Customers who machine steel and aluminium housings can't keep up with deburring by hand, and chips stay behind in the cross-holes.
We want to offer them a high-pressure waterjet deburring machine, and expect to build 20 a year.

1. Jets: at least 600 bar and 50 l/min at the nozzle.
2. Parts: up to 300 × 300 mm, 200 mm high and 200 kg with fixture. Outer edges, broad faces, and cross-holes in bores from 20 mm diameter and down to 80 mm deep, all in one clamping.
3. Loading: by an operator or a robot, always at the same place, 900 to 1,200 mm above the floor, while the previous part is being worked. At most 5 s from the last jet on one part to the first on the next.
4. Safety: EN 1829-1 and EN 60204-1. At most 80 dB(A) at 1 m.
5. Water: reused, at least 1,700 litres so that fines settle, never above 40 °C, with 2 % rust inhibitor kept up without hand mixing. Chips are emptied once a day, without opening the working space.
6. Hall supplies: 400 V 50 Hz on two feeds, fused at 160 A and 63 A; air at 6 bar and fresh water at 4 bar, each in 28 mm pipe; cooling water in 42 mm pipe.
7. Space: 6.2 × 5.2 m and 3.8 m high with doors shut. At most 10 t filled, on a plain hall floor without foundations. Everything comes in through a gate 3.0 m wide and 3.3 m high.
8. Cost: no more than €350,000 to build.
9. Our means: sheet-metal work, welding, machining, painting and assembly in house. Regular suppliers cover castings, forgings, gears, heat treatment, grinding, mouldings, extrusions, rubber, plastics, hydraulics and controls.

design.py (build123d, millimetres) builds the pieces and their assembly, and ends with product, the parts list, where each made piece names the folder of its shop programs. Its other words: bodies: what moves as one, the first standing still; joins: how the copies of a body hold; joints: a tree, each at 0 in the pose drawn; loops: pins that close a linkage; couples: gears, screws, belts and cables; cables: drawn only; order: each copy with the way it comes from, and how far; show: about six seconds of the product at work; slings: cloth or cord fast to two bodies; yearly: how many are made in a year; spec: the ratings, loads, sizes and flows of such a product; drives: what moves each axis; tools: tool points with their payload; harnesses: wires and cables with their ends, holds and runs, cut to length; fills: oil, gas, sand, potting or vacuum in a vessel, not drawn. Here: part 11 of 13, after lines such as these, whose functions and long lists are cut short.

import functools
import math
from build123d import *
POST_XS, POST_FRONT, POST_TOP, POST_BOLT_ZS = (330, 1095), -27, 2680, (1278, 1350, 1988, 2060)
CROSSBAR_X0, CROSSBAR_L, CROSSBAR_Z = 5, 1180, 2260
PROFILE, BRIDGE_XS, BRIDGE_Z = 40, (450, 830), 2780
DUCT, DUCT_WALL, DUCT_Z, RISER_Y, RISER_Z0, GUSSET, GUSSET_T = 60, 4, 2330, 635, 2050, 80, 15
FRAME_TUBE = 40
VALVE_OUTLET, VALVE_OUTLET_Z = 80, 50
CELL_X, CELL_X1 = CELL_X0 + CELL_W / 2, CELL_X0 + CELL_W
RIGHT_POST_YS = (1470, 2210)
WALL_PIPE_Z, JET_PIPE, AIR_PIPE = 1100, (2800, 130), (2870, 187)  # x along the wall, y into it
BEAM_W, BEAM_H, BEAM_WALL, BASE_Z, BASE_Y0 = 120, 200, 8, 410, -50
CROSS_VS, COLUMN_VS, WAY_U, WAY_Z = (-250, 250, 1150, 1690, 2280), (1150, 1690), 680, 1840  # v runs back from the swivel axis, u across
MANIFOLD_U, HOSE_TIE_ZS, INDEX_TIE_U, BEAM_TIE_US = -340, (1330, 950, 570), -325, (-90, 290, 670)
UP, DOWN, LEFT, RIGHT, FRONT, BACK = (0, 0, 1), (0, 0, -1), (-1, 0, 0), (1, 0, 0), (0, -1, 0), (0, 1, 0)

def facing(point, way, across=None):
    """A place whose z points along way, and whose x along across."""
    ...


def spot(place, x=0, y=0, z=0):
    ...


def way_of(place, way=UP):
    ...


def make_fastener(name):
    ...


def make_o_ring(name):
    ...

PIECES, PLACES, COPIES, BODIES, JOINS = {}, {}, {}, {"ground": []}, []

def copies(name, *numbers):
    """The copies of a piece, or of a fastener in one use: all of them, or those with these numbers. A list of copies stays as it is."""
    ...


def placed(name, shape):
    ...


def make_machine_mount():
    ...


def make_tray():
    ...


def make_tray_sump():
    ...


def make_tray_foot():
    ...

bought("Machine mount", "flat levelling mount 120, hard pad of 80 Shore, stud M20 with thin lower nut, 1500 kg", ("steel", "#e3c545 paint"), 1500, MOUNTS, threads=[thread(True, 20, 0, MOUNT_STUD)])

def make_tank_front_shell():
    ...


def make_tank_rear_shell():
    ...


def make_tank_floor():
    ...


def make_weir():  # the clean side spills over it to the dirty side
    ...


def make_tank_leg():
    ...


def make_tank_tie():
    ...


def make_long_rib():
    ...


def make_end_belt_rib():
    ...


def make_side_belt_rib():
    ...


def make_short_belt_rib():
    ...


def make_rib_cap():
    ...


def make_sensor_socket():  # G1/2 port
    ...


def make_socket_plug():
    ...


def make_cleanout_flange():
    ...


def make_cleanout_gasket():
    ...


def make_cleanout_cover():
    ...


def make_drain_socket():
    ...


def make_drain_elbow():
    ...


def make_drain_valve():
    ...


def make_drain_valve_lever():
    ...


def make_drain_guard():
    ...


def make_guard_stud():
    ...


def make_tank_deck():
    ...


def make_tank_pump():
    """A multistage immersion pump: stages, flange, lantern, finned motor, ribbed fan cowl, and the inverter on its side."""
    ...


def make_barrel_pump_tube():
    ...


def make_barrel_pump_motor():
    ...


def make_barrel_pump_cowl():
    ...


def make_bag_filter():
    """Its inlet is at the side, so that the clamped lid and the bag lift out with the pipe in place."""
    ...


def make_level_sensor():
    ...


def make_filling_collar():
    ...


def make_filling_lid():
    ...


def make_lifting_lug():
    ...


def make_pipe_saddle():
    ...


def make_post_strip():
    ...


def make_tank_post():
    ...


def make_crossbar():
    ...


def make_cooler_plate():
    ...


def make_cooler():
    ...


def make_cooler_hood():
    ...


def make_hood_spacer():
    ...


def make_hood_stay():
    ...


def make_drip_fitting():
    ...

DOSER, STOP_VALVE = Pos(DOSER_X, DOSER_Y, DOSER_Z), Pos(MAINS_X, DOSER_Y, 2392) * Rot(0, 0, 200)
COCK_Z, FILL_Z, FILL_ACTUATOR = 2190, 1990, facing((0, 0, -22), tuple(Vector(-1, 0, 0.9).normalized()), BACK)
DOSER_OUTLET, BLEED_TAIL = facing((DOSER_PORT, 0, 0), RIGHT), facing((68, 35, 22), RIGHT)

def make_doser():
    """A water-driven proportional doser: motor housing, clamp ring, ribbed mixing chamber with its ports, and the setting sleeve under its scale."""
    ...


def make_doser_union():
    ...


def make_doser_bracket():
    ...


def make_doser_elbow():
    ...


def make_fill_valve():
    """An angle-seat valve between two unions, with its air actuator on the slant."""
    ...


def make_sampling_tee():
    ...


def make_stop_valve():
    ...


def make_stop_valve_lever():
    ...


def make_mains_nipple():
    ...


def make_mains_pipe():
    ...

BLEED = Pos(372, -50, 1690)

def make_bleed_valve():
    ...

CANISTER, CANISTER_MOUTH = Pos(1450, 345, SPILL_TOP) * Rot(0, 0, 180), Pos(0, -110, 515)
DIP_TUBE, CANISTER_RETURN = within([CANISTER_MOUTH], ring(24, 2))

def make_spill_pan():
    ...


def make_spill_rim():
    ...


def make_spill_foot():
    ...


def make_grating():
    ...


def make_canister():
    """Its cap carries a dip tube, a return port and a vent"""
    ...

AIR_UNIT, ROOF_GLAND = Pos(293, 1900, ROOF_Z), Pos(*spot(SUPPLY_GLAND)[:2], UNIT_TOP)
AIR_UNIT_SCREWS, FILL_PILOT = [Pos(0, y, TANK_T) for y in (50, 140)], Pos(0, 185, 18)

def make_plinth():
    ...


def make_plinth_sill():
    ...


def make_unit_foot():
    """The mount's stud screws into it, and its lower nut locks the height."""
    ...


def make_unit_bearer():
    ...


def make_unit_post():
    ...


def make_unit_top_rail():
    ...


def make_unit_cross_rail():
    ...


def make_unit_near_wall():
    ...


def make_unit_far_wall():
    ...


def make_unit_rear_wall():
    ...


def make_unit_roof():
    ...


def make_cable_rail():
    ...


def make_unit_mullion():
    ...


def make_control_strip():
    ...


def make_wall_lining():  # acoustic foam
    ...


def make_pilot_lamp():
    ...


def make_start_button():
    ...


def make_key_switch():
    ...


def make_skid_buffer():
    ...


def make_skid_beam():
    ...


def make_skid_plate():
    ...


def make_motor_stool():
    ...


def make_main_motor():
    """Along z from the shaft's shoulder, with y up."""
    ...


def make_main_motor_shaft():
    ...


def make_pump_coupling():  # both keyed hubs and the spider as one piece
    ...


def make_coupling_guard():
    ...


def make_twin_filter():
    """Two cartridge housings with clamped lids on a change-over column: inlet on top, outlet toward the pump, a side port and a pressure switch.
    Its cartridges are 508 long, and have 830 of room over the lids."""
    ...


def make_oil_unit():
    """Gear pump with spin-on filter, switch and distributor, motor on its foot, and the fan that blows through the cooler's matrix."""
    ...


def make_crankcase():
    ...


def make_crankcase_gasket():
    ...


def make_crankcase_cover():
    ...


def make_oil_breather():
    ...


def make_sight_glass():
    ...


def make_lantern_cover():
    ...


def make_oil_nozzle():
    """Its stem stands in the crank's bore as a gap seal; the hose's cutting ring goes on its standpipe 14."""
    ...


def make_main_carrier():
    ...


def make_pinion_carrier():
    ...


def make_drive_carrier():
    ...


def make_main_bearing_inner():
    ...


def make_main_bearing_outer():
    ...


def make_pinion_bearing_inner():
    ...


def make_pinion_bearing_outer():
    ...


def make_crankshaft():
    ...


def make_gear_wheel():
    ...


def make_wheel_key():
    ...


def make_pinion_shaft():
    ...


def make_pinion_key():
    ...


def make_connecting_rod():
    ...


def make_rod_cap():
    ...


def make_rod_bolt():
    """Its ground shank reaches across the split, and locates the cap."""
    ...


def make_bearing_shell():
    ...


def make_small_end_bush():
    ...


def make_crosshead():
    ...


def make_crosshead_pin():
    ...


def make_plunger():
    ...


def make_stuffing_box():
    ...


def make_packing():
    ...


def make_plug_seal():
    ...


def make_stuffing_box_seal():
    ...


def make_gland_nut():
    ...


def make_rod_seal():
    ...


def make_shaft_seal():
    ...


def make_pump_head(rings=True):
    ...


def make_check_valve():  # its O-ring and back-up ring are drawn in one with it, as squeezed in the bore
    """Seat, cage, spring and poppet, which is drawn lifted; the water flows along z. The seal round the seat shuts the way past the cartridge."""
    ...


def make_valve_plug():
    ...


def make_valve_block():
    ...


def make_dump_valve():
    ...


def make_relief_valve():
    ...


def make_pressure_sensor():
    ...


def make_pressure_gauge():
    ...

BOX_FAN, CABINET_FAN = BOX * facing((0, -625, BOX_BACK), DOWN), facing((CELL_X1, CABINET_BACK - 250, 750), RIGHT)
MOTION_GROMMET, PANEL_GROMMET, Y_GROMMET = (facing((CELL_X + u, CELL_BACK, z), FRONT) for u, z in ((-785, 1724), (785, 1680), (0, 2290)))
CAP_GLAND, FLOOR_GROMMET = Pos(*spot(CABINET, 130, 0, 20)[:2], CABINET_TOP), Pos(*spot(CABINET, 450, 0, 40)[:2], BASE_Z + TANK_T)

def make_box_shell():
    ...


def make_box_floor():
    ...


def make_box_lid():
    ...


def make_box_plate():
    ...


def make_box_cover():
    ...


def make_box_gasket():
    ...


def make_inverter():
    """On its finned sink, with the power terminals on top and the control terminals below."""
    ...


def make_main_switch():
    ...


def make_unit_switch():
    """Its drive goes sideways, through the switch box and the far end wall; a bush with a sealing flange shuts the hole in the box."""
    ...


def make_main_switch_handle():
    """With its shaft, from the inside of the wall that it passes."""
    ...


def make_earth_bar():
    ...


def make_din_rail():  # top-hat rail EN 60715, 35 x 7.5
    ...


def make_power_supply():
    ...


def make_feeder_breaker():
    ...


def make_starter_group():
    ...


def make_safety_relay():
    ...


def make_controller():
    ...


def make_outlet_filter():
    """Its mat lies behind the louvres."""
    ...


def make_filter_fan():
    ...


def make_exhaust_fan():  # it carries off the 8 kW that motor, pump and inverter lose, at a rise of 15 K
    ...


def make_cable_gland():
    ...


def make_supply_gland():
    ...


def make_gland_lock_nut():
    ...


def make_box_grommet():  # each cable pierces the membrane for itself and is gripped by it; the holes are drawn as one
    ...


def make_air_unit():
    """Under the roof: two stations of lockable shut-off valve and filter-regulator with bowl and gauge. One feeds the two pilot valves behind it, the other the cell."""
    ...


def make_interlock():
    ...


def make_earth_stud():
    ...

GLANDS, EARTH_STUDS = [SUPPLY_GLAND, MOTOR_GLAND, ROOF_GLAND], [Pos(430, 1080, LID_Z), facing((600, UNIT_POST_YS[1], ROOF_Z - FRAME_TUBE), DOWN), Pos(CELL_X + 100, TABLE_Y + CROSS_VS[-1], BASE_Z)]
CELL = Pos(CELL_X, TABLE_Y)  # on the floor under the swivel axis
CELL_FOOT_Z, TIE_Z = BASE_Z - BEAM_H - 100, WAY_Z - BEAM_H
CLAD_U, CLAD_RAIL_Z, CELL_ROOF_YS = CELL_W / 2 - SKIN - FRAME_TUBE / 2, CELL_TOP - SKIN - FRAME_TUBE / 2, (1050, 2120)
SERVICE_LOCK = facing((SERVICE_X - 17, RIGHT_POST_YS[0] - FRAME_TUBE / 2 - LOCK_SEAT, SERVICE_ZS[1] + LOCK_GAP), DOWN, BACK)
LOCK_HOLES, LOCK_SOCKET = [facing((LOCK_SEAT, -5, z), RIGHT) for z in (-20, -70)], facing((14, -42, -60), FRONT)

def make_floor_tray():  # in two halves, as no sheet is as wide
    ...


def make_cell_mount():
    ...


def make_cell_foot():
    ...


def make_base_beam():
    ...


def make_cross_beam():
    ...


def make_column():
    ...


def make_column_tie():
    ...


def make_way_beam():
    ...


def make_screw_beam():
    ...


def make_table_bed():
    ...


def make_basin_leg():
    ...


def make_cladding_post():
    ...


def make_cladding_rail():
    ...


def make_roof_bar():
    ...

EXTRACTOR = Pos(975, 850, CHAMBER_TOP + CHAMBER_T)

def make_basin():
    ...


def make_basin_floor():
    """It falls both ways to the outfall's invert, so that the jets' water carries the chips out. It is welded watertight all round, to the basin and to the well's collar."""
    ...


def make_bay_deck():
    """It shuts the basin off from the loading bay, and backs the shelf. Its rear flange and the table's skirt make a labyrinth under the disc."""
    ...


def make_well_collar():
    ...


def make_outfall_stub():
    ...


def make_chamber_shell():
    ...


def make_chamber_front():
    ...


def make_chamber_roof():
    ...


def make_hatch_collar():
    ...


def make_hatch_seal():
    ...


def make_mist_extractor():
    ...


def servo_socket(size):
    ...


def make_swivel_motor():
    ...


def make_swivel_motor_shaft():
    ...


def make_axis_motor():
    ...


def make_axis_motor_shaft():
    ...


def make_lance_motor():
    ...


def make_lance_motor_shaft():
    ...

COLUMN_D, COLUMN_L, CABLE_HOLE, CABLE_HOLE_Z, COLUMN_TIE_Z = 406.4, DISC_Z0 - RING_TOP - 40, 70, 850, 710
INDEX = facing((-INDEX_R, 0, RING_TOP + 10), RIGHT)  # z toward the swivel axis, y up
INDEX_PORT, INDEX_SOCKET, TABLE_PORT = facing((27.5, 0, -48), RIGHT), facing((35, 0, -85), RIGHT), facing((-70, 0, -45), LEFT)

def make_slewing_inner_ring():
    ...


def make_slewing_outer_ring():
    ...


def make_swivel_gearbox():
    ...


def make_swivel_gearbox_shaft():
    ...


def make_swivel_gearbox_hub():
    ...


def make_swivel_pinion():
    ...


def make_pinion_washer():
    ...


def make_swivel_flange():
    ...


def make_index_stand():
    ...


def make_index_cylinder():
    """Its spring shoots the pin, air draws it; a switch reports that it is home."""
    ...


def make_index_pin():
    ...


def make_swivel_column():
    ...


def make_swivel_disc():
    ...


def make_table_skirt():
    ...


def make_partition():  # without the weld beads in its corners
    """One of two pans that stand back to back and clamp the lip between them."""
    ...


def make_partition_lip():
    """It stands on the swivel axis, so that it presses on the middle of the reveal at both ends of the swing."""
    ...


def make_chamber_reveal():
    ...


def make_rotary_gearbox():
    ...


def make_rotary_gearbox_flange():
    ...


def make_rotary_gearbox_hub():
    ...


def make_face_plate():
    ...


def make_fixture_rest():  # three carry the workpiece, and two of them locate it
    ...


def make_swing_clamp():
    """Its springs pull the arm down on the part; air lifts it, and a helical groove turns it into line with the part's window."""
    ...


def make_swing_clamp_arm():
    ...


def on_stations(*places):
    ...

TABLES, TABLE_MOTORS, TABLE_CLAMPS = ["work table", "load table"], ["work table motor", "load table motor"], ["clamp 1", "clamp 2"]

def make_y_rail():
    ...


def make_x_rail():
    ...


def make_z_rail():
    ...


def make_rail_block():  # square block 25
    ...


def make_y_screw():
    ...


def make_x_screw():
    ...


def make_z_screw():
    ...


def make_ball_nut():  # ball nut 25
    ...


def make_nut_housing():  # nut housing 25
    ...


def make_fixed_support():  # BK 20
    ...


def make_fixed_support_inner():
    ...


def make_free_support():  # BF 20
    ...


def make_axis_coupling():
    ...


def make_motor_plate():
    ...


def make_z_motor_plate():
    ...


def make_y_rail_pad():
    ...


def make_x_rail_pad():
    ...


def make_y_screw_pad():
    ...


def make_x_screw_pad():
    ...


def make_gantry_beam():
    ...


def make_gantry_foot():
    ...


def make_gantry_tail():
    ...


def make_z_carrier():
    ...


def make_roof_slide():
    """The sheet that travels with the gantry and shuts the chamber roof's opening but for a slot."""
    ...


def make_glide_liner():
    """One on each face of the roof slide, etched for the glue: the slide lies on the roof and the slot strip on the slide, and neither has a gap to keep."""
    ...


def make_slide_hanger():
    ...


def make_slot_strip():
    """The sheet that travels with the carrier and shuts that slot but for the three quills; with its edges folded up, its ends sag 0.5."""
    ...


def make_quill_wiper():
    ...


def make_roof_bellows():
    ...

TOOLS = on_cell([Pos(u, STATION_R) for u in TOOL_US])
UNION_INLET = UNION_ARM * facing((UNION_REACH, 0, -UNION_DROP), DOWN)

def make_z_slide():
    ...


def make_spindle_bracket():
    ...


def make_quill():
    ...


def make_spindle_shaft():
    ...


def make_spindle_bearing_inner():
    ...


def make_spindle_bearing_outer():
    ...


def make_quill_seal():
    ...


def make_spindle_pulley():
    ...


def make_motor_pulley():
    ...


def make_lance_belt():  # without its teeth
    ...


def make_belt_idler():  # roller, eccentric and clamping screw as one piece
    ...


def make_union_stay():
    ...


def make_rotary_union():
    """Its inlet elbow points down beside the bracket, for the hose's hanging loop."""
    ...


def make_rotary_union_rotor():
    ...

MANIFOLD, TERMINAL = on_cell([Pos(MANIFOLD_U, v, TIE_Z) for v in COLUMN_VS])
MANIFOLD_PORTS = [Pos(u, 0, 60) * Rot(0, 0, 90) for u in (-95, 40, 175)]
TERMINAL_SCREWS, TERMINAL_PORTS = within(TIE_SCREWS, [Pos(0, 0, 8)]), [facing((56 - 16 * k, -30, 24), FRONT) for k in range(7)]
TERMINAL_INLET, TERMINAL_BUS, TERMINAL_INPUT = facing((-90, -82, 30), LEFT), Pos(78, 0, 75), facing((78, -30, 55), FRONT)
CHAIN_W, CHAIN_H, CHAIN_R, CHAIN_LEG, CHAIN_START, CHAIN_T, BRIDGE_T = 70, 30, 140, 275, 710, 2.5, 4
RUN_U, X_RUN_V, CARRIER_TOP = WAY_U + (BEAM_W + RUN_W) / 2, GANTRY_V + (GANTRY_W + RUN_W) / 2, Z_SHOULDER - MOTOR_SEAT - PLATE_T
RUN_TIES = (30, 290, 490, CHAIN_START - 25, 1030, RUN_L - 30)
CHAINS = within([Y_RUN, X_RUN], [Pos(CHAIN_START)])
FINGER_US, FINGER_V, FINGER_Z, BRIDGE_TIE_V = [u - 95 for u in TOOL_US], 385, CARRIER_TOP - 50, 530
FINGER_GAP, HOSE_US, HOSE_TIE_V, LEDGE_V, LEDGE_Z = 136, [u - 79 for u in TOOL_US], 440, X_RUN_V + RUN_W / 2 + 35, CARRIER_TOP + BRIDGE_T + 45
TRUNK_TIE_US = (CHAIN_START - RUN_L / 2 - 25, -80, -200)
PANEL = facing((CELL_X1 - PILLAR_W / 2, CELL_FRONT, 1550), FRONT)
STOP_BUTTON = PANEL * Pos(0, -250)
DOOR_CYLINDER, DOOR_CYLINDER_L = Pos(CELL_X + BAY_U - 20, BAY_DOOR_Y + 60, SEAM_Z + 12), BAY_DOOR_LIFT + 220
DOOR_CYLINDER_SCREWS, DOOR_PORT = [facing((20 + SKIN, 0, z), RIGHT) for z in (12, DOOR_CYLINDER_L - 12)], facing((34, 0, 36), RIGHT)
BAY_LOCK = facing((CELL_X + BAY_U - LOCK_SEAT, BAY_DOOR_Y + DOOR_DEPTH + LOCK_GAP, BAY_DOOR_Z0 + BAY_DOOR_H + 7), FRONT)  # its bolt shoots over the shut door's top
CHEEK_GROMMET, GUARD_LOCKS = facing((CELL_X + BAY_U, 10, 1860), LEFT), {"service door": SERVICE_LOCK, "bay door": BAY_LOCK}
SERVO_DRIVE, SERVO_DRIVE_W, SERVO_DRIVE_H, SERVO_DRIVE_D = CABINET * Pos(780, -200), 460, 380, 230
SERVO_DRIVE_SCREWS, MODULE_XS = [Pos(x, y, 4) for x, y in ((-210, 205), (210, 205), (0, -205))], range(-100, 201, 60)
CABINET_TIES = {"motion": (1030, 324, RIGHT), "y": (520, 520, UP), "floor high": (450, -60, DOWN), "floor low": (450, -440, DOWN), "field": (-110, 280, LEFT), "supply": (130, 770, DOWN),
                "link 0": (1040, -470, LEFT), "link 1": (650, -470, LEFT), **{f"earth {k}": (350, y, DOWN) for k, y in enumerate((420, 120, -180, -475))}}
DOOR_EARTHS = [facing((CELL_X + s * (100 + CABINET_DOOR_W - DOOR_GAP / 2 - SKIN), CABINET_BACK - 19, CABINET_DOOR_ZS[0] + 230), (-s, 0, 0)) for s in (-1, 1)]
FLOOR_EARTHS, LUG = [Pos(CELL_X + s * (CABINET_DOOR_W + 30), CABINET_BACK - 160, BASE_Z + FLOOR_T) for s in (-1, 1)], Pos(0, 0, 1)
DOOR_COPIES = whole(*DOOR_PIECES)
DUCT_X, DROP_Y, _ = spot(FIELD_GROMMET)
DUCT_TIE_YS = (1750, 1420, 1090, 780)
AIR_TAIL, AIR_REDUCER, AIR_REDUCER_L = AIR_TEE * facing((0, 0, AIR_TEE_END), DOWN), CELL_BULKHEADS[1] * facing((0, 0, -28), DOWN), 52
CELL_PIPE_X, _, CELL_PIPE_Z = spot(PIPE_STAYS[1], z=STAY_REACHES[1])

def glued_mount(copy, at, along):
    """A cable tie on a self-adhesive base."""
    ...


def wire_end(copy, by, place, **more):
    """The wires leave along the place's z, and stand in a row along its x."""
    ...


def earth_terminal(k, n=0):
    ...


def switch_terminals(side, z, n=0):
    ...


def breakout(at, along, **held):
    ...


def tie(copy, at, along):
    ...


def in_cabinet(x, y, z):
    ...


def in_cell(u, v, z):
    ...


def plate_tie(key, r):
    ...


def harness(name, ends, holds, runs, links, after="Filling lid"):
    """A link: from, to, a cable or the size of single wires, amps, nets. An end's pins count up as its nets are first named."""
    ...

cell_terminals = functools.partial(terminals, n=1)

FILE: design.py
harness("Fill pilot", {"unit": wire_end("Air unit", "fitting", AIR_UNIT * FILL_PILOT), "valve": wire_end("Fill valve", "fitting", PLACES["Fill valve"][0] * FILL_ACTUATOR * Pos(0, 0, 162))},
        {**{f"duct {k}": tie("Cable duct", (DUCT_X, y, DUCT_Z - DUCT / 2 - 3.5), FRONT) for k, y in enumerate(DUCT_TIE_YS)},
         "bar": tie("Crossbar", (200, POST_FRONT - PROFILE / 2, CROSSBAR_Z - PROFILE / 2 - 3.5), LEFT)},
        [["unit", [340, 2040, 2250], [395, 1900, 2285], "duct 0", "duct 1", "duct 2", "duct 3", [345, 650, 2290], [170, 400, 2250], [260, 60, 2225], "bar", [30, -55, 2200], [-80, -90, 2160], "valve"]],
        [("unit", "valve", "grey PU hose 6x4", 0, "")])
harness("Vent hose", {"doser": wire_end("Doser", "fitting", DOSER * BLEED_TAIL), "valve": wire_end("Bleed valve", "fitting", BLEED * Pos(0, 0, 62))}, {},
        [["doser", "valve"]], [("doser", "valve", "grey PU hose 6x4", 0, "")])
harness("Doser hoses",
        {"doser": wire_end("Doser", "fitting", DOSER * facing((0, 0, -252), DOWN)), "valve": wire_end("Bleed valve", "fitting", BLEED * facing((0, 0, -56), DOWN)),
         "dip tube": wire_end("Canister", "fitting", CANISTER * DIP_TUBE), "return": wire_end("Canister", "fitting", CANISTER * CANISTER_RETURN)},
        {"band": breakout((860, -45, 1728), (0.45, 0, 0.89)), "cap": breakout(spot(CANISTER * CANISTER_MOUTH, 30, 15, 170), (0.3, 0.15, -0.94))},
        [["doser", [275, -75, 1475], [417, -60, 1427], [567, -60, 1464], [722, -60, 1575], "band"],
         ["valve", [392, -45, 1508], [481, -42, 1366], [627, -42, 1307], [772, -42, 1383], [820, -42, 1589], "band"],
         ["band", [955, -25, 1935], [1058, 18, 2103], [1190, 190, 2040], [1330, 380, 1550], "cap", "dip tube"], ["cap", "return"]],
        [("doser", "dip tube", "yellow PVC hose 12x8", 0, ""), ("valve", "return", "orange PU hose 6x4", 0, "")])


# ---- The cell: one cable for each servo motor carries its power, its encoder's pair and its brake
cell_harness = functools.partial(harness, after="Pillar screw")
SERVO_AXES = {  # motor, its number and size, in the order of the drive's outputs
    "swivel": ("Swivel motor", 1, 130), "y": ("Axis motor", 1, 80), "work": ("Axis motor", 6, 80), "load": ("Axis motor", 7, 80),
    **{f"{axis}{k}": (motor, k + before, size) for k in (1, 2, 3) for axis, motor, before, size in (("z", "Axis motor", 2, 80), ("lance", "Lance motor", 0, 60))}, "x": ("Axis motor", 2, 80)}
SERVO_LINES = {130: ("M23 6", "6x0.75", 3.6), 80: ("M17 8", "8x0.5", 1.8), 60: ("M12 power 6", "6x0.5", 1)}  # plug, cable, amps


def servo_harness(name, axes, holds, runs, duty="chain", ends=(), links=()):
    """ends, links: what else runs with the motors' cables."""
    ends, links = dict(ends), list(links)
    for axis in axes:
        (motor, number, size), output = SERVO_AXES[axis], list(SERVO_AXES).index(axis)
        plug, cable, amps = SERVO_LINES[size]
        ends[f"{axis} drive"] = wire_end("Servo drive", "ferrule", SERVO_DRIVE * facing((MODULE_XS[output // 2], SERVO_DRIVE_H / 2, 130 + 70 * (output % 2)), BACK), pitch=5)
        ends[axis] = wire_end(f"{motor}-{number}", plug, PLACES[motor][number - 1] * servo_socket(size), keyed="label", **({"exit": list(DOWN)} if size == 60 else {}))
        nets = [net if net == "PE" else f"{axis.upper()}_{net}" for net in ("U", "V", "W", "PE", "DATA_A", "DATA_B", "BRAKE_A", "BRAKE_B")[:int(cable[0])]]
        links.append((f"{axis} drive", axis, f"{cable} screened {duty} cable", amps, " ".join(nets)))
    cell_harness(name, ends, holds, runs, links)


def tray_ties(name, number, count, r):
    place = PLACES["Cable tray"][number - 1]
    return {f"{name} {k}": tie(f"Cable tray-{number}", spot(place, x, 0, r), way_of(place, RIGHT)) for k, x in enumerate(RUN_TIES[:count])}


def pilot_port(k):
    return wire_end("Valve terminal", "fitting", TERMINAL * TERMINAL_PORTS[k])


def drive_terminals(x, z, pitch=5):
    return wire_end("Servo drive", "ferrule", SERVO_DRIVE * facing((x, -SERVO_DRIVE_H / 2, z), FRONT), pitch=pitch)


cell_harness("Cell supply",
             {"hall": {"by": "open", "at": spot(CAP_GLAND, z=120), "out": list(DOWN)}, "jacket": {"by": "strip", **breakout(in_cabinet(130, 720, 11), DOWN)},
              "switch": switch_terminals(1, 62, 1), "earth": earth_terminal(0, 1)}, {"gland": breakout(spot(CAP_GLAND, z=20), DOWN, by="Supply gland-1"), "tie": plate_tie("supply", 11)},
             [["hall", "gland", "tie", "jacket"], {"via": ["jacket", "switch"], "cover": "sleeve"}, ["jacket", in_cabinet(100, 650, 80), in_cabinet(50, 600, 85), "earth"]],
             [("hall", "jacket", "4x16 cable", 40, "L1 L2 L3 PE"), ("jacket", "switch", "16 mm2", 40, "L1 L2 L3"), ("jacket", "earth", "16 mm2", 0, "PE")])
EARTH_TIES = {key: plate_tie(key, 4.5) for key in CABINET_TIES if "earth" in key}
cell_harness("Cell earth", {"earth": earth_terminal(3, 1), "frame": wire_end("Earth stud-3", "ring M6", EARTH_STUDS[2] * facing((0, 0, 4), FRONT, UP))}, EARTH_TIES,
             [["earth", in_cabinet(30, 595, 150), in_cabinet(200, 580, 140), in_cabinet(330, 510, 30), *EARTH_TIES, in_cabinet(350, -800, 70), in_cabinet(350, -965, 220), "frame"]],
             [("earth", "frame", "16 mm2", 0, "PE")])
for k, (door, floor, leaf) in enumerate(zip(DOOR_EARTHS, FLOOR_EARTHS, DOOR_COPIES[5:]), 1):
    harness(f"Door earth {k}", {"floor": wire_end("Cabinet floor", "ring M6", facing(spot(floor), FRONT, UP)), "door": wire_end(leaf, "ring M5", facing(spot(door), FRONT, way_of(door)))}, {},
            [["floor", spot(floor, 0, -70, 120), "door"]], [("floor", "door", "6 mm2", 0, "PE")], copies("Latch cam screw", 3 + k))
cell_harness("Drive feed", {"switch": switch_terminals(-1, 62, 1), "earth": earth_terminal(1, 1), "drive": wire_end("Servo drive", "screw", SERVO_DRIVE * facing((-180, SERVO_DRIVE_H / 2, 190), BACK), pitch=18)},
             {"fork": breakout(in_cabinet(300, 260, 150), LEFT)},
             [{"via": ["switch", in_cabinet(170, 275, 110), "fork", in_cabinet(540, 180, 190), "drive"], "cover": "ties"}, ["earth", in_cabinet(25, 520, 130), in_cabinet(60, 300, 160), "fork"]],
             [("switch", "drive", "16 mm2", 30, "1L1 1L2 1L3"), ("earth", "drive", "16 mm2", 0, "PE")])
cell_harness("Drive control",
             {"relay": cell_terminals("Safety relay", -1, 11, 78, 4), "controller": cell_terminals("Controller", -1, 40, 78), "torque off": drive_terminals(-180, 140), "drive": drive_terminals(-180, 200)},
             {"fork": breakout(in_cabinet(380, -440, 150), LEFT)}, [["relay", "fork", "torque off"], ["controller", "fork", "drive"]],
             [("relay", "torque off", "4x0.34 screened cable", 0.1, "STO1 STO1R STO2 STO2R"), ("controller", "drive", "4x0.75 screened cable", 5, "+24V BUS_A 0V BUS_B")])
cell_harness("Cabinet fan", {"output": cell_terminals("Controller", -1, -20, 50), "fan": wire_end("Filter fan-2", "spring", CABINET_FAN * facing((-125, 125, -40), DOWN), pitch=5)}, {},
             [["output", in_cabinet(20, -400, 30), in_cabinet(-400, -540, 30), "fan"]], [("output", "fan", "2x0.75 cable", 2.5, "FAN3 0V")])
FIELD_TIES = tray_ties("tray", 2, 6, 7.5)
LOCK_TIES = {f"post {k}": glued_mount("Cladding post-7", (CELL_X + CLAD_U - FRAME_TUBE / 2 - 4, RIGHT_POST_YS[0], z), UP) for k, z in enumerate((1880, 2130))}
BEAM_TIES = {f"beam {k}": tie("Column tie-2", in_cell(u, COLUMN_VS[1] - BEAM_W / 2 - 3.5, TIE_Z - BEAM_H / 4), RIGHT) for k, u in enumerate(BEAM_TIE_US)}

cell_harness("Cell field",
             {"starter": cell_terminals("Starter group", 1, -34, 90), "controller": cell_terminals("Controller", 1, -50, 78), "relay": cell_terminals("Safety relay", -1, -11, 98, 4),
              "extractor": wire_end("Mist extractor", "screw", CELL * EXTRACTOR * facing((0, 160, 300), BACK), pitch=3),
              "panel": wire_end("Operator panel", "M12 4", PANEL * facing((0, 90, -60), DOWN)), "stop": wire_end("Emergency stop-1", "spring", STOP_BUTTON * facing((0, 0, -45), DOWN), pitch=4),
              "guard relay": cell_terminals("Safety relay", -1, 11, 100, 3.5), "door": wire_end("Guard lock-1", "M12 8", SERVICE_LOCK * LOCK_SOCKET, exit=list(DOWN), after=copies("Service lock screw")[0]),
              "bay relay": cell_terminals("Safety relay", -1, -11, 76, 3.5), "bay": wire_end("Guard lock-2", "M12 8", BAY_LOCK * LOCK_SOCKET),
              "lift pilot": pilot_port(0), "lift": wire_end("Door cylinder", "fitting", DOOR_CYLINDER * DOOR_PORT)},
             {"plate": plate_tie("field", 7.5), **FIELD_TIES, **BEAM_TIES, **LOCK_TIES, "pillar": breakout(in_cell(900, -400, 1660), FRONT)},
             [["starter", in_cabinet(140, 225, 100), in_cabinet(20, 260, 60), "plate"], ["controller", in_cabinet(40, -30, 60), in_cabinet(-20, 200, 30), "plate"],
              ["relay", in_cabinet(170, -270, 125), in_cabinet(20, -220, 100), in_cabinet(-35, 180, 30), "plate"],
              ["guard relay", in_cabinet(190, -280, 135), in_cabinet(15, -230, 110), in_cabinet(-45, 180, 35), "plate"],
              ["tray 0", in_cell(900, 1400, 1700), in_cell(1120, 1100, 1740), *LOCK_TIES, "door"],
              {"via": ["plate", in_cabinet(-290, 280, -40), spot(PANEL_GROMMET), *FIELD_TIES, "pillar"], "cover": "ties"}, ["pillar", "panel"], ["tray 0", in_cell(830, 1350, 1760), in_cell(960, 1150, 1890), "extractor"],
              ["pillar", in_cell(915, -520, 1520), in_cell(925, -590, 1330), "stop"], ["pillar", in_cell(870, -480, 1750), in_cell(760, -470, 1855), spot(CHEEK_GROMMET), in_cell(600, -530, 1850), "bay"],
              ["lift pilot", in_cell(-240, 1570, 1640), *BEAM_TIES, in_cell(760, 1615, 1620), "tray 0"], ["pillar", in_cell(860, -500, 1500), in_cell(790, -640, 1080), "lift"],
              ["bay relay", in_cabinet(215, -275, 95), in_cabinet(150, -290, 120), in_cabinet(5, -240, 95), in_cabinet(-55, 180, 25), "plate"]],
             [("starter", "extractor", "4x1.5 cable", 1.4, "MIST_L1 MIST_L2 MIST_L3 PE"), ("controller", "panel", "4x0.5 screened cable", 1.7, "+24V BUS_A 0V BUS_B"),
              ("relay", "stop", "4x0.34 cable", 0.02, "S11 S12 S21 S22"), ("guard relay", "door", "6x0.34 cable", 0.3, "S31 S32 S41 S42 FREE1 0V"),
              ("bay relay", "bay", "6x0.34 cable", 0.3, "S51 S52 S61 S62 FREE2 0V"), ("lift pilot", "lift", "blue PU hose 6x4", 0, "")])
PIPE_TIES = {f"pipe {k}": tie("Cell jet pipe", at, along) for k, (at, along) in enumerate([
    *(((CELL_PIPE_X, JET_PIPE[1] + 17, z), UP) for z in (1450, 1780)), *(((CELL_PIPE_X, y, CELL_PIPE_Z - 17), BACK) for y in (350, 720, 1090, 1460))])}
cell_harness("Cell air", {"wall": wire_end("Air reducer", "fitting", AIR_REDUCER * Pos(0, 0, AIR_REDUCER_L)), "terminal": wire_end("Valve terminal", "fitting", TERMINAL * TERMINAL_INLET)},
             PIPE_TIES, [["wall", *PIPE_TIES, in_cell(-1000, 1200, 1950), in_cell(-800, 1500, 1930), in_cell(-590, 1600, 1860), "terminal"]], [("wall", "terminal", "blue PU hose 12x8", 0, "")])
cell_harness("Jet pilots",
             {**{f"pilot {k}": pilot_port(3 - k) for k in range(3)}, **{f"valve {k}": wire_end(f"Jet valve-{k + 1}", "fitting", MANIFOLD * port * Pos(0, 0, 220)) for k, port in enumerate(MANIFOLD_PORTS)}},
             {"low": breakout(in_cell(-300, 1540, 1700), (0, -0.6, 0.8)), "high": breakout(in_cell(-345, 1350, 1930), (0, -0.6, 0.8))},
             [*([f"pilot {k}", "low"] for k in range(3)), {"via": ["low", "high"], "cover": "spiral"}, *(["high", f"valve {k}"] for k in range(3))],
             [(f"pilot {k}", f"valve {k}", "blue PU hose 6x4", 0, "") for k in range(3)])
for k, (tool, ledge, finger) in enumerate(zip(TOOLS, FINGER_US, HOSE_US), 1):  # an arch takes the x and y travel, a hanging loop the z travel
    outlet = MANIFOLD * MANIFOLD_PORTS[k - 1] * Pos(VALVE_OUTLET, 0, VALVE_OUTLET_Z + 25)
    cell_harness(f"Jet hose {k}", {"valve": wire_end(f"Jet valve-{k}", "fitting", outlet), "union": wire_end(f"Rotary union-{k}", "fitting", tool * UNION_INLET)},
                 {"ledge": tie("Cable bridge", in_cell(ledge, LEDGE_V, LEDGE_Z + 7), FRONT), "finger": tie("Cable bridge", in_cell(finger, HOSE_TIE_V, CARRIER_TOP + BRIDGE_T + 7), FRONT)},
                 [["valve", spot(outlet, 90, -30, 325), spot(tool, -170, 870, 2380), "ledge", "finger", spot(tool, -110, -110, 2070), spot(tool, -25, -80, 1840), "union"]],
                 [("valve", "union", "black wire-spiral hose 14x8, 1000 bar", 0, "")])
servo_harness("Y axis", ["y"], {"plate": plate_tie("y", 6.5), "wall": breakout(spot(Y_GROMMET, z=40), FRONT)},
              [["y drive", in_cabinet(660, 250, 170), "plate", in_cabinet(460, 840, 10), in_cabinet(450, 890, -70), "wall", in_cell(0, 1560, 2230), "y"],
               ["bus", in_cabinet(580, 250, 70), "plate"], ["wall", in_cell(-80, 1630, 2250), in_cell(-240, 1680, 1980), "terminal"]],
              ends={"bus": wire_end("Servo drive", "ferrule", SERVO_DRIVE * facing((-180, SERVO_DRIVE_H / 2, 90), BACK), pitch=5), "terminal": wire_end("Valve terminal", "M12 4", TERMINAL * TERMINAL_BUS)},
              links=[("bus", "terminal", "4x0.5 screened cable", 0.5, "+24V BUS_A 0V BUS_B")])
FLOOR_TIES = tray_ties("tray", 3, 6, 12)
HOSE_TIES = {f"post {k}": tie("Column-3", in_cell(BEAM_H / 2 - WAY_U + 7, COLUMN_VS[1], z), DOWN) for k, z in enumerate(HOSE_TIE_ZS)}
AIR_USERS = {"index": ("Index cylinder", CELL * INDEX * INDEX_PORT), **{clamp: (f"Rotary gearbox-{k}", port) for k, (clamp, port) in enumerate(zip(TABLE_CLAMPS, on_stations(TABLE_PORT)), 1)}}
servo_harness("Tables", ["swivel", "work", "load"],
              {"high": plate_tie("floor high", 9), "low": plate_tie("floor low", 9), **FLOOR_TIES, **HOSE_TIES, "pilots": breakout(in_cell(-340, 1530, 1520), DOWN),
               "beam": tie("Cross beam-2", in_cell(INDEX_TIE_U, CROSS_VS[1] + BEAM_W / 2 + 7, BASE_Z - BEAM_H / 4), UP), "column": tie("Swivel column", in_cell(-COLUMN_D / 2 - 10, 0, COLUMN_TIE_Z), UP)},
              [*([f"{axis} drive", in_cabinet(640, 130, 90), in_cabinet(500, 100, 30), "high"] for axis in ("swivel", "work", "load")),
               {"via": ["high", "low", spot(FLOOR_GROMMET), in_cell(0, 1930, 220), *FLOOR_TIES], "cover": "ties"}, ["tray 5", in_cell(150, 350, 150), "swivel"],
               ["tray 5", in_cell(0, 250, 150), in_cell(0, 40, 240), in_cell(0, 0, 450), in_cell(-30, 0, 780), in_cell(-130, 0, 875), in_cell(-COLUMN_D / 2, 0, CABLE_HOLE_Z),
                in_cell(-232, 0, 790), "column"],
               *(["column", in_cell(-250, s * 70, 620), in_cell(-290, s * 200, 650), in_cell(-230, s * 320, 720), axis] for axis, s in (("work", 1), ("load", -1))),
               *(["column", in_cell(-240, s * 50, 655), in_cell(-250, s * 150, 720), in_cell(-190, s * 310, 880), clamp] for clamp, s in zip(TABLE_CLAMPS, (1, -1))),
               *([f"{key} pilot", "pilots"] for key in AIR_USERS), ["input", "pilots"],
               {"via": ["pilots", in_cell(-440, 1600, 1410), *HOSE_TIES, in_cell(-520, 1590, 440), in_cell(-200, 1580, 280), in_cell(-30, 1560, 235), "tray 1"], "cover": "spiral"},
               {"via": ["tray 5", in_cell(-90, 390, 190), in_cell(-270, 330, 220), "beam"], "cover": "spiral"}, *(["beam", in_cell(u, 240, 495), key] for key, u in (("index", -310), ("locked", -340)))], "robot",
              {**{f"{key} pilot": pilot_port(k) for k, key in enumerate(AIR_USERS, 4)}, **{key: wire_end(copy, "fitting", port) for key, (copy, port) in AIR_USERS.items()},
               "input": wire_end("Valve terminal", "M12 4", TERMINAL * TERMINAL_INPUT), "locked": wire_end("Index cylinder", "M12 4", CELL * INDEX * INDEX_SOCKET)},
              [*((f"{key} pilot", key, "blue PU hose 6x4", 0, "") for key in AIR_USERS), ("input", "locked", "4x0.25 cable", 0.02, "+24V DRAWN 0V LOCKED")])
IN_CHAIN, BRIDGE_TOP = CHAIN_H / 2, CARRIER_TOP + BRIDGE_T
Y_TIES, X_TIES = tray_ties("y tray", 1, 4, IN_CHAIN), tray_ties("x tray", 4, 4, IN_CHAIN)
servo_harness("Gantry", list(SERVO_AXES)[4:],
              {"plate": plate_tie("motion", 13), **Y_TIES, "arm": tie("Chain arm", spot(CHAINS[0], -25, 0, 2 * CHAIN_R + IN_CHAIN), FRONT), **X_TIES,
               **{f"bridge {k}": tie("Cable bridge", in_cell(u, X_RUN_V, BRIDGE_TOP + r), RIGHT) for k, (u, r) in enumerate(zip(TRUNK_TIE_US, (IN_CHAIN, 10, 7)))},
               **{f"finger {k}": tie("Cable bridge", in_cell(u, BRIDGE_TIE_V, BRIDGE_TOP + 4), FRONT) for k, u in enumerate(FINGER_US, 1)},
               **{f"lip {k}": tie("Cable bridge", in_cell(u, FINGER_V - 4, FINGER_Z), DOWN) for k, u in enumerate(FINGER_US, 1)}},
              [*([f"{axis} drive", "plate"] for axis in list(SERVO_AXES)[4:]), {"via": ["plate", in_cabinet(1190, 324, -40), spot(MOTION_GROMMET), "y tray 0"], "cover": "ties"},
               *({"via": list(ties), "in": tray, "dressed": True} for ties, tray in zip((Y_TIES, X_TIES), copies("Cable tray", 1, 4))),
               {"via": ["y tray 3", "arm"], "chain": True}, {"via": ["arm", "x tray 0"], "cover": "ties"}, {"via": ["x tray 3", "bridge 0"], "chain": True}, ["bridge 0", "bridge 1", "bridge 2"],
               ["arm", in_cell(-725, 795, 2025), in_cell(-620, 745, 2010), in_cell(0, 730, 1955), in_cell(620, 740, 2050), "x"],
               ["bridge 0", in_cell(-40, 800, 2330), in_cell(20, 740, 2400), in_cell(170, 700, 2390), "z3"], ["bridge 0", in_cell(-45, 770, 2320), "z2"], ["bridge 1", in_cell(-190, 750, 2330), "z1"],
               *([f"bridge {(2, 0, 0)[k - 1]}", f"finger {k}", in_cell(u, FINGER_V + 35, BRIDGE_TOP + 14), f"lip {k}", in_cell(u + 15, 315, 1850), f"lance{k}"] for k, u in enumerate(FINGER_US, 1))])

if __name__ == "__main__":
    assembly = Compound(children=[
        *placed("Machine mount", make_machine_mount()),  # Machine mount
        *placed("Hex nut M16", make_fastener("ISO4032 M16")),  # Hex nut M16
        *placed("Tray", make_tray()),  # Tray
        *placed("Tray foot", make_tray_foot()),  # Tray foot
        *placed("Tray sump", make_tray_sump()),  # Tray sump
        *placed("Tank front shell", make_tank_front_shell()),  # Tank front shell
        *placed("Tank rear shell", make_tank_rear_shell()),  # Tank rear shell
        *placed("Tank floor", make_tank_floor()),  # Tank floor
        *placed("Weir", make_weir()),  # Weir
        *placed("Tank leg", make_tank_leg()),  # Tank leg
        *placed("Tank tie", make_tank_tie()),  # Tank tie
        *placed("Long rib", make_long_rib()),  # Long rib
        *placed("End belt rib", make_end_belt_rib()),  # End belt rib
        *placed("Side belt rib", make_side_belt_rib()),  # Side belt rib
        *placed("Short belt rib", make_short_belt_rib()),  # Short belt rib
        *placed("Rib cap", make_rib_cap()),  # Rib cap
        *placed("Sensor socket", make_sensor_socket()),  # Sensor socket
        *placed("Socket plug", make_socket_plug()),  # Socket plug
        *placed("Cleanout flange", make_cleanout_flange()),  # Cleanout flange
        *placed("Cleanout gasket", make_cleanout_gasket()),  # Cleanout gasket
        *placed("Cleanout cover", make_cleanout_cover()),  # Cleanout cover
        *placed("Cleanout stud", make_fastener("ROD M10x35")),  # Cleanout stud
        *placed("Cleanout nut", make_fastener("DIN1587 M10")),  # Cleanout nut
        *placed("Drain socket", make_drain_socket()),  # Drain socket
        *placed("Drain elbow", make_drain_elbow()),  # Drain elbow
        *placed("Drain valve", make_drain_valve()),  # Drain valve
        *placed("Drain valve lever", make_drain_valve_lever()),  # Drain valve lever
        *placed("Drain guard", make_drain_guard()),  # Drain guard
        *placed("Guard stud", make_guard_stud()),  # Guard stud
        *placed("Hex nut M6", make_fastener("ISO4032 M6")),  # Hex nut M6
        *placed("Tank deck", make_tank_deck()),  # Tank deck
        *placed("Tank pump", make_tank_pump()),  # Tank pump
        *placed("Barrel pump tube", make_barrel_pump_tube()),  # Barrel pump tube
        *placed("Barrel pump motor", make_barrel_pump_motor()),  # Barrel pump motor
        *placed("Barrel pump cowl", make_barrel_pump_cowl()),  # Barrel pump cowl
        *placed("Bag filter", make_bag_filter()),  # Bag filter
        *placed("Hex screw M8x20", make_fastener("ISO4017 M8x20")),  # Hex screw M8x20
        *placed("Level sensor", make_level_sensor()),  # Level sensor
        *placed("Filling collar", make_filling_collar()),  # Filling collar
        *placed("Filling lid", make_filling_lid()),  # Filling lid
        *placed("Lifting lug", make_lifting_lug()),  # Lifting lug
        *placed("Pipe saddle", make_pipe_saddle()),  # Pipe saddle
        *placed("Post strip", make_post_strip()),  # Post strip
        *placed("Tank post", make_tank_post()),  # Tank post
        *placed("Button screw M8x40", make_fastener("ISO7380 M8x40")),  # Button screw M8x40
        *placed("Crossbar", make_crossbar()),  # Crossbar
        *placed("Cooler plate", make_cooler_plate()),  # Cooler plate
        *placed("Button screw M8x45", make_fastener("ISO7380 M8x45")),  # Button screw M8x45
        *placed("Cooler", make_cooler()),  # Cooler
        *placed("Cooler hood", make_cooler_hood()),  # Cooler hood
        *placed("Hood spacer", make_hood_spacer()),  # Hood spacer
        *placed("Hood stay", make_hood_stay()),  # Hood stay
        *placed("Cap screw M5x16", make_fastener("ISO4762 M5x16")),  # Cap screw M5x16
        *placed("Drip fitting", make_drip_fitting()),  # Drip fitting
        *placed("Doser", make_doser()),  # Doser
        *placed("Doser union", make_doser_union()),  # Doser union
        *placed("Doser bracket", make_doser_bracket()),  # Doser bracket
        *placed("Doser elbow", make_doser_elbow()),  # Doser elbow
        *placed("Fill valve", make_fill_valve()),  # Fill valve
        *placed("Sampling tee", make_sampling_tee()),  # Sampling tee
        *placed("Stop valve", make_stop_valve()),  # Stop valve
        *placed("Stop valve lever", make_stop_valve_lever()),  # Stop valve lever
        *placed("Mains nipple", make_mains_nipple()),  # Mains nipple
        *placed("Mains pipe", make_mains_pipe()),  # Mains pipe
        *placed("Bleed valve", make_bleed_valve()),  # Bleed valve
        *placed("Spill pan", make_spill_pan()),  # Spill pan
        *placed("Spill rim", make_spill_rim()),  # Spill rim
        *placed("Spill foot", make_spill_foot()),  # Spill foot
        *placed("Grating", make_grating()),  # Grating
        *placed("Canister", make_canister()),  # Canister
        *placed("Plinth", make_plinth()),  # Plinth
        *placed("Plinth sill", make_plinth_sill()),  # Plinth sill
        *placed("Unit foot", make_unit_foot()),  # Unit foot
        *placed("Unit bearer", make_unit_bearer()),  # Unit bearer
        *placed("Unit post", make_unit_post()),  # Unit post
        *placed("Unit top rail", make_unit_top_rail()),  # Unit top rail
        *placed("Unit cross rail", make_unit_cross_rail()),  # Unit cross rail
        *placed("Unit near wall", make_unit_near_wall()),  # Unit near wall
        *placed("Unit far wall", make_unit_far_wall()),  # Unit far wall
        *placed("Unit rear wall", make_unit_rear_wall()),  # Unit rear wall
        *placed("Unit roof", make_unit_roof()),  # Unit roof
        *placed("Cable rail", make_cable_rail()),  # Cable rail
        *placed("Unit mullion", make_unit_mullion()),  # Unit mullion
        *placed("Button screw M6x12", make_fastener("ISO7380 M6x12")),  # Button screw M6x12
        *placed("Wall lining", make_wall_lining()),  # Wall lining
        *placed("Control strip", make_control_strip()),  # Control strip
        *placed("Pilot lamp", make_pilot_lamp()),  # Pilot lamp
        *placed("Start button", make_start_button()),  # Start button
        *placed("Key switch", make_key_switch()),  # Key switch
        *placed("Skid buffer", make_skid_buffer()),  # Skid buffer
        *placed("Skid beam", make_skid_beam()),  # Skid beam
        *placed("Skid plate", make_skid_plate()),  # Skid plate
        *placed("Motor stool", make_motor_stool()),  # Motor stool
        *placed("Main motor", make_main_motor()),  # Main motor
        *placed("Main motor shaft", make_main_motor_shaft()),  # Main motor shaft
        *placed("Hex screw M20x50", make_fastener("ISO4017 M20x50")),  # Hex screw M20x50
        *placed("Hex nut M20", make_fastener("ISO4032 M20")),  # Hex nut M20
        *placed("Pump coupling", make_pump_coupling()),  # Pump coupling
        *placed("Coupling guard", make_coupling_guard()),  # Coupling guard
        *placed("Twin filter", make_twin_filter()),  # Twin filter
        *placed("Oil unit", make_oil_unit()),  # Oil unit
        *placed("Cap screw M12x25", make_fastener("ISO4762 M12x25")),  # Cap screw M12x25
        *placed("Crankcase", make_crankcase()),  # Crankcase
        *placed("Oil breather", make_oil_breather()),  # Oil breather
        *placed("Sight glass", make_sight_glass()),  # Sight glass
        *placed("Oil nozzle", make_oil_nozzle()),  # Oil nozzle
        *placed("Lantern cover", make_lantern_cover()),  # Lantern cover
        *placed("Crankcase gasket", make_crankcase_gasket()),  # Crankcase gasket
        *placed("Crankcase cover", make_crankcase_cover()),  # Crankcase cover
        *placed("Cap screw M8x25", make_fastener("ISO4762 M8x25")),  # Cap screw M8x25
        *placed("Main carrier", make_main_carrier()),  # Main carrier
        *placed("Pinion carrier", make_pinion_carrier()),  # Pinion carrier
        *placed("Drive carrier", make_drive_carrier()),  # Drive carrier
        *placed("O-ring 165x3", make_o_ring("ORING 165x3")),  # O-ring 165x3
        *placed("Pinion carrier O-ring", make_o_ring("ORING 130x3")),  # Pinion carrier O-ring
        *placed("Main bearing inner", make_main_bearing_inner()),  # Main bearing inner
        *placed("Main bearing outer", make_main_bearing_outer()),  # Main bearing outer
        *placed("Pinion bearing inner", make_pinion_bearing_inner()),  # Pinion bearing inner
        *placed("Pinion bearing outer", make_pinion_bearing_outer()),  # Pinion bearing outer
        *placed("Crankshaft", make_crankshaft()),  # Crankshaft
        *placed("Gear wheel", make_gear_wheel()),  # Gear wheel
        *placed("Wheel key", make_wheel_key()),  # Wheel key
        *placed("Pinion shaft", make_pinion_shaft()),  # Pinion shaft
        *placed("Pinion key", make_pinion_key()),  # Pinion key
        *placed("Shaft seal", make_shaft_seal()),  # Shaft seal
        *placed("Connecting rod", make_connecting_rod()),  # Connecting rod
        *placed("Rod cap", make_rod_cap()),  # Rod cap
        *placed("Rod bolt", make_rod_bolt()),  # Rod bolt
        *placed("Bearing shell", make_bearing_shell()),  # Bearing shell
        *placed("Small end bush", make_small_end_bush()),  # Small end bush
        *placed("Crosshead", make_crosshead()),  # Crosshead
        *placed("Crosshead pin", make_crosshead_pin()),  # Crosshead pin
        *placed("Plunger", make_plunger()),  # Plunger
        *placed("Rod seal", make_rod_seal()),  # Rod seal
        *placed("Stuffing box", make_stuffing_box()),  # Stuffing box
        *placed("Packing", make_packing()),  # Packing
        *placed("Gland nut", make_gland_nut()),  # Gland nut
        *placed("Pump head", make_pump_head()),  # Pump head
        *placed("Cap screw M20x230", make_fastener("ISO4762 M20x230")),  # Cap screw M20x230
        *placed("Check valve", make_check_valve()),  # Check valve
        *placed("Valve plug", make_valve_plug()),  # Valve plug
        *placed("Plug seal", make_plug_seal()),  # Plug seal
        *placed("Stuffing box seal", make_stuffing_box_seal()),  # Stuffing box seal
        *placed("Block O-ring", make_o_ring("ORING 15x3")),  # Block O-ring
        *placed("Valve block", make_valve_block()),  # Valve block
        *placed("Dump valve", make_dump_valve()),  # Dump valve
        *placed("Relief valve", make_relief_valve()),  # Relief valve
        *placed("Pressure sensor", make_pressure_sensor()),  # Pressure sensor
        *placed("Pressure gauge", make_pressure_gauge()),  # Pressure gauge
        *placed("Box shell", make_box_shell()),  # Box shell
        *placed("Box floor", make_box_floor()),  # Box floor
        *placed("Box lid", make_box_lid()),  # Box lid
        *placed("Box cover", make_box_cover()),  # Box cover
        *placed("Box plate", make_box_plate()),  # Box plate
        *placed("Inverter", make_inverter()),  # Inverter
        *placed("Main switch", make_main_switch()),  # Main switch
        *placed("Main switch handle", make_main_switch_handle()),  # Main switch handle
        *placed("Unit switch", make_unit_switch()),  # Unit switch
        *placed("Earth bar", make_earth_bar()),  # Earth bar
        *placed("DIN rail", make_din_rail()),  # DIN rail
        *placed("Button screw M5x8", make_fastener("ISO7380 M5x8")),  # Button screw M5x8
        *placed("Power supply", make_power_supply()),  # Power supply
        *placed("Feeder breaker", make_feeder_breaker()),  # Feeder breaker
        *placed("Starter group", make_starter_group()),  # Starter group
        *placed("Safety relay", make_safety_relay()),  # Safety relay
        *placed("Controller", make_controller()),  # Controller
        *placed("Filter fan", make_filter_fan()),  # Filter fan
        *placed("Outlet filter", make_outlet_filter()),  # Outlet filter
        *placed("Box gasket", make_box_gasket()),  # Box gasket
        *placed("Exhaust fan", make_exhaust_fan()),  # Exhaust fan
        *placed("Cable gland", make_cable_gland()),  # Cable gland
        *placed("Supply gland", make_supply_gland()),  # Supply gland
        *placed("Gland lock nut", make_gland_lock_nut()),  # Gland lock nut
        *placed("Box grommet", make_box_grommet()),  # Box grommet
        *placed("Air unit", make_air_unit()),  # Air unit
        *placed("Interlock", make_interlock()),  # Interlock
        *placed("Earth stud", make_earth_stud()),  # Earth stud
        *placed("Floor tray", make_floor_tray()),  # Floor tray
        *placed("Cell mount", make_cell_mount()),  # Cell mount
        *placed("Cell foot", make_cell_foot()),  # Cell foot
        *placed("Base beam", make_base_beam()),  # Base beam
        *placed("Cross beam", make_cross_beam()),  # Cross beam
        *placed("Column", make_column()),  # Column
        *placed("Column tie", make_column_tie()),  # Column tie
        *placed("Way beam", make_way_beam()),  # Way beam
        *placed("Screw beam", make_screw_beam()),  # Screw beam
        *placed("Table bed", make_table_bed()),  # Table bed
        *placed("Basin leg", make_basin_leg()),  # Basin leg
        *placed("Cladding post", make_cladding_post()),  # Cladding post
        *placed("Cladding rail", make_cladding_rail()),  # Cladding rail
        *placed("Roof bar", make_roof_bar()),  # Roof bar
        *placed("Basin", make_basin()),  # Basin
        *placed("Basin floor", make_basin_floor()),  # Basin floor
        *placed("Bay deck", make_bay_deck()),  # Bay deck
        *placed("Chamber shell", make_chamber_shell()),  # Chamber shell
        *placed("Chamber front", make_chamber_front()),  # Chamber front
        *placed("Chamber reveal", make_chamber_reveal()),  # Chamber reveal
        *placed("Chamber roof", make_chamber_roof()),  # Chamber roof
        *placed("Well collar", make_well_collar()),  # Well collar
        *placed("Outfall stub", make_outfall_stub()),  # Outfall stub
        *placed("Hatch collar", make_hatch_collar()),  # Hatch collar
        *placed("Hatch seal", make_hatch_seal()),  # Hatch seal
        *placed("Mist extractor", make_mist_extractor()),  # Mist extractor
        *placed("Slewing inner ring", make_slewing_inner_ring()),  # Slewing inner ring
        *placed("Slewing outer ring", make_slewing_outer_ring()),  # Slewing outer ring
        *placed("Cap screw M12x70", make_fastener("ISO4762 M12x70")),  # Cap screw M12x70
        *placed("Swivel gearbox", make_swivel_gearbox()),  # Swivel gearbox
        *placed("Swivel gearbox shaft", make_swivel_gearbox_shaft()),  # Swivel gearbox shaft
        *placed("Swivel gearbox hub", make_swivel_gearbox_hub()),  # Swivel gearbox hub
        *placed("Swivel motor", make_swivel_motor()),  # Swivel motor
        *placed("Swivel motor shaft", make_swivel_motor_shaft()),  # Swivel motor shaft
        *placed("Swivel pinion", make_swivel_pinion()),  # Swivel pinion
        *placed("Pinion washer", make_pinion_washer()),  # Pinion washer
        *placed("Swivel flange", make_swivel_flange()),  # Swivel flange
        *placed("Swivel column", make_swivel_column()),  # Swivel column
        *placed("Index stand", make_index_stand()),  # Index stand
        *placed("Index cylinder", make_index_cylinder()),  # Index cylinder
        *placed("Index pin", make_index_pin()),  # Index pin
        *placed("Swivel disc", make_swivel_disc()),  # Swivel disc
        *placed("Table skirt", make_table_skirt()),  # Table skirt
        *placed("Partition", make_partition()),  # Partition
        *placed("Partition lip", make_partition_lip()),  # Partition lip
        *placed("Rotary gearbox", make_rotary_gearbox()),  # Rotary gearbox
        *placed("Rotary gearbox flange", make_rotary_gearbox_flange()),  # Rotary gearbox flange
        *placed("Rotary gearbox hub", make_rotary_gearbox_hub()),  # Rotary gearbox hub
        *placed("Cap screw M6x25", make_fastener("ISO4762 M6x25")),  # Cap screw M6x25
        *placed("Face plate", make_face_plate()),  # Face plate
        *placed("Fixture rest", make_fixture_rest()),  # Fixture rest

        *placed("Swing clamp", make_swing_clamp()),  # Swing clamp
        *placed("Swing clamp arm", make_swing_clamp_arm()),  # Swing clamp arm
        *placed("Y rail", make_y_rail()),  # Y rail
        *placed("Y screw", make_y_screw()),  # Y screw
        *placed("X rail", make_x_rail()),  # X rail
        *placed("X screw", make_x_screw()),  # X screw
        *placed("Z rail", make_z_rail()),  # Z rail
        *placed("Z screw", make_z_screw()),  # Z screw
        *placed("Rail block", make_rail_block()),  # Rail block
        *placed("Cap screw M6x20", make_fastener("ISO4762 M6x20")),  # Cap screw M6x20
        *placed("Ball nut", make_ball_nut()),  # Ball nut
        *placed("Nut housing", make_nut_housing()),  # Nut housing
        *placed("Fixed support", make_fixed_support()),  # Fixed support
        *placed("Fixed support inner", make_fixed_support_inner()),  # Fixed support inner
        *placed("Free support", make_free_support()),  # Free support
        *placed("Cap screw M8x60", make_fastener("ISO4762 M8x60")),  # Cap screw M8x60
        *placed("Axis coupling", make_axis_coupling()),  # Axis coupling
        *placed("Axis motor", make_axis_motor()),  # Axis motor
        *placed("Axis motor shaft", make_axis_motor_shaft()),  # Axis motor shaft
        *placed("Motor plate", make_motor_plate()),  # Motor plate
        *placed("Z motor plate", make_z_motor_plate()),  # Z motor plate
        *placed("Y rail pad", make_y_rail_pad()),  # Y rail pad
        *placed("Y screw pad", make_y_screw_pad()),  # Y screw pad
        *placed("Gantry beam", make_gantry_beam()),  # Gantry beam
        *placed("Gantry foot", make_gantry_foot()),  # Gantry foot
        *placed("Gantry tail", make_gantry_tail()),  # Gantry tail
        *placed("X rail pad", make_x_rail_pad()),  # X rail pad
        *placed("X screw pad", make_x_screw_pad()),  # X screw pad
        *placed("Z carrier", make_z_carrier()),  # Z carrier
        *placed("Roof slide", make_roof_slide()),  # Roof slide
        *placed("Glide liner", make_glide_liner()),  # Glide liner
        *placed("Slide hanger", make_slide_hanger()),  # Slide hanger
        *placed("Slot strip", make_slot_strip()),  # Slot strip
        *placed("Quill wiper", make_quill_wiper()),  # Quill wiper
        *placed("Roof bellows", make_roof_bellows()),  # Roof bellows
        *placed("Z slide", make_z_slide()),  # Z slide
        *placed("Spindle bracket", make_spindle_bracket()),  # Spindle bracket
        *placed("Quill", make_quill()),  # Quill
        *placed("Spindle shaft", make_spindle_shaft()),  # Spindle shaft
        *placed("Spindle bearing inner", make_spindle_bearing_inner()),  # Spindle bearing inner
        *placed("Spindle bearing outer", make_spindle_bearing_outer()),  # Spindle bearing outer
        *placed("Quill seal", make_quill_seal()),  # Quill seal
        *placed("Lance motor", make_lance_motor()),  # Lance motor
        *placed("Lance motor shaft", make_lance_motor_shaft()),  # Lance motor shaft
        *placed("Spindle pulley", make_spindle_pulley()),  # Spindle pulley
        *placed("Motor pulley", make_motor_pulley()),  # Motor pulley
        *placed("Lance belt", make_lance_belt()),  # Lance belt
        *placed("Belt idler", make_belt_idler()),  # Belt idler
        *placed("Union stay", make_union_stay()),  # Union stay
        *placed("Rotary union", make_rotary_union()),  # Rotary union
        *placed("Rotary union rotor", make_rotary_union_rotor()),  # Rotary union rotor
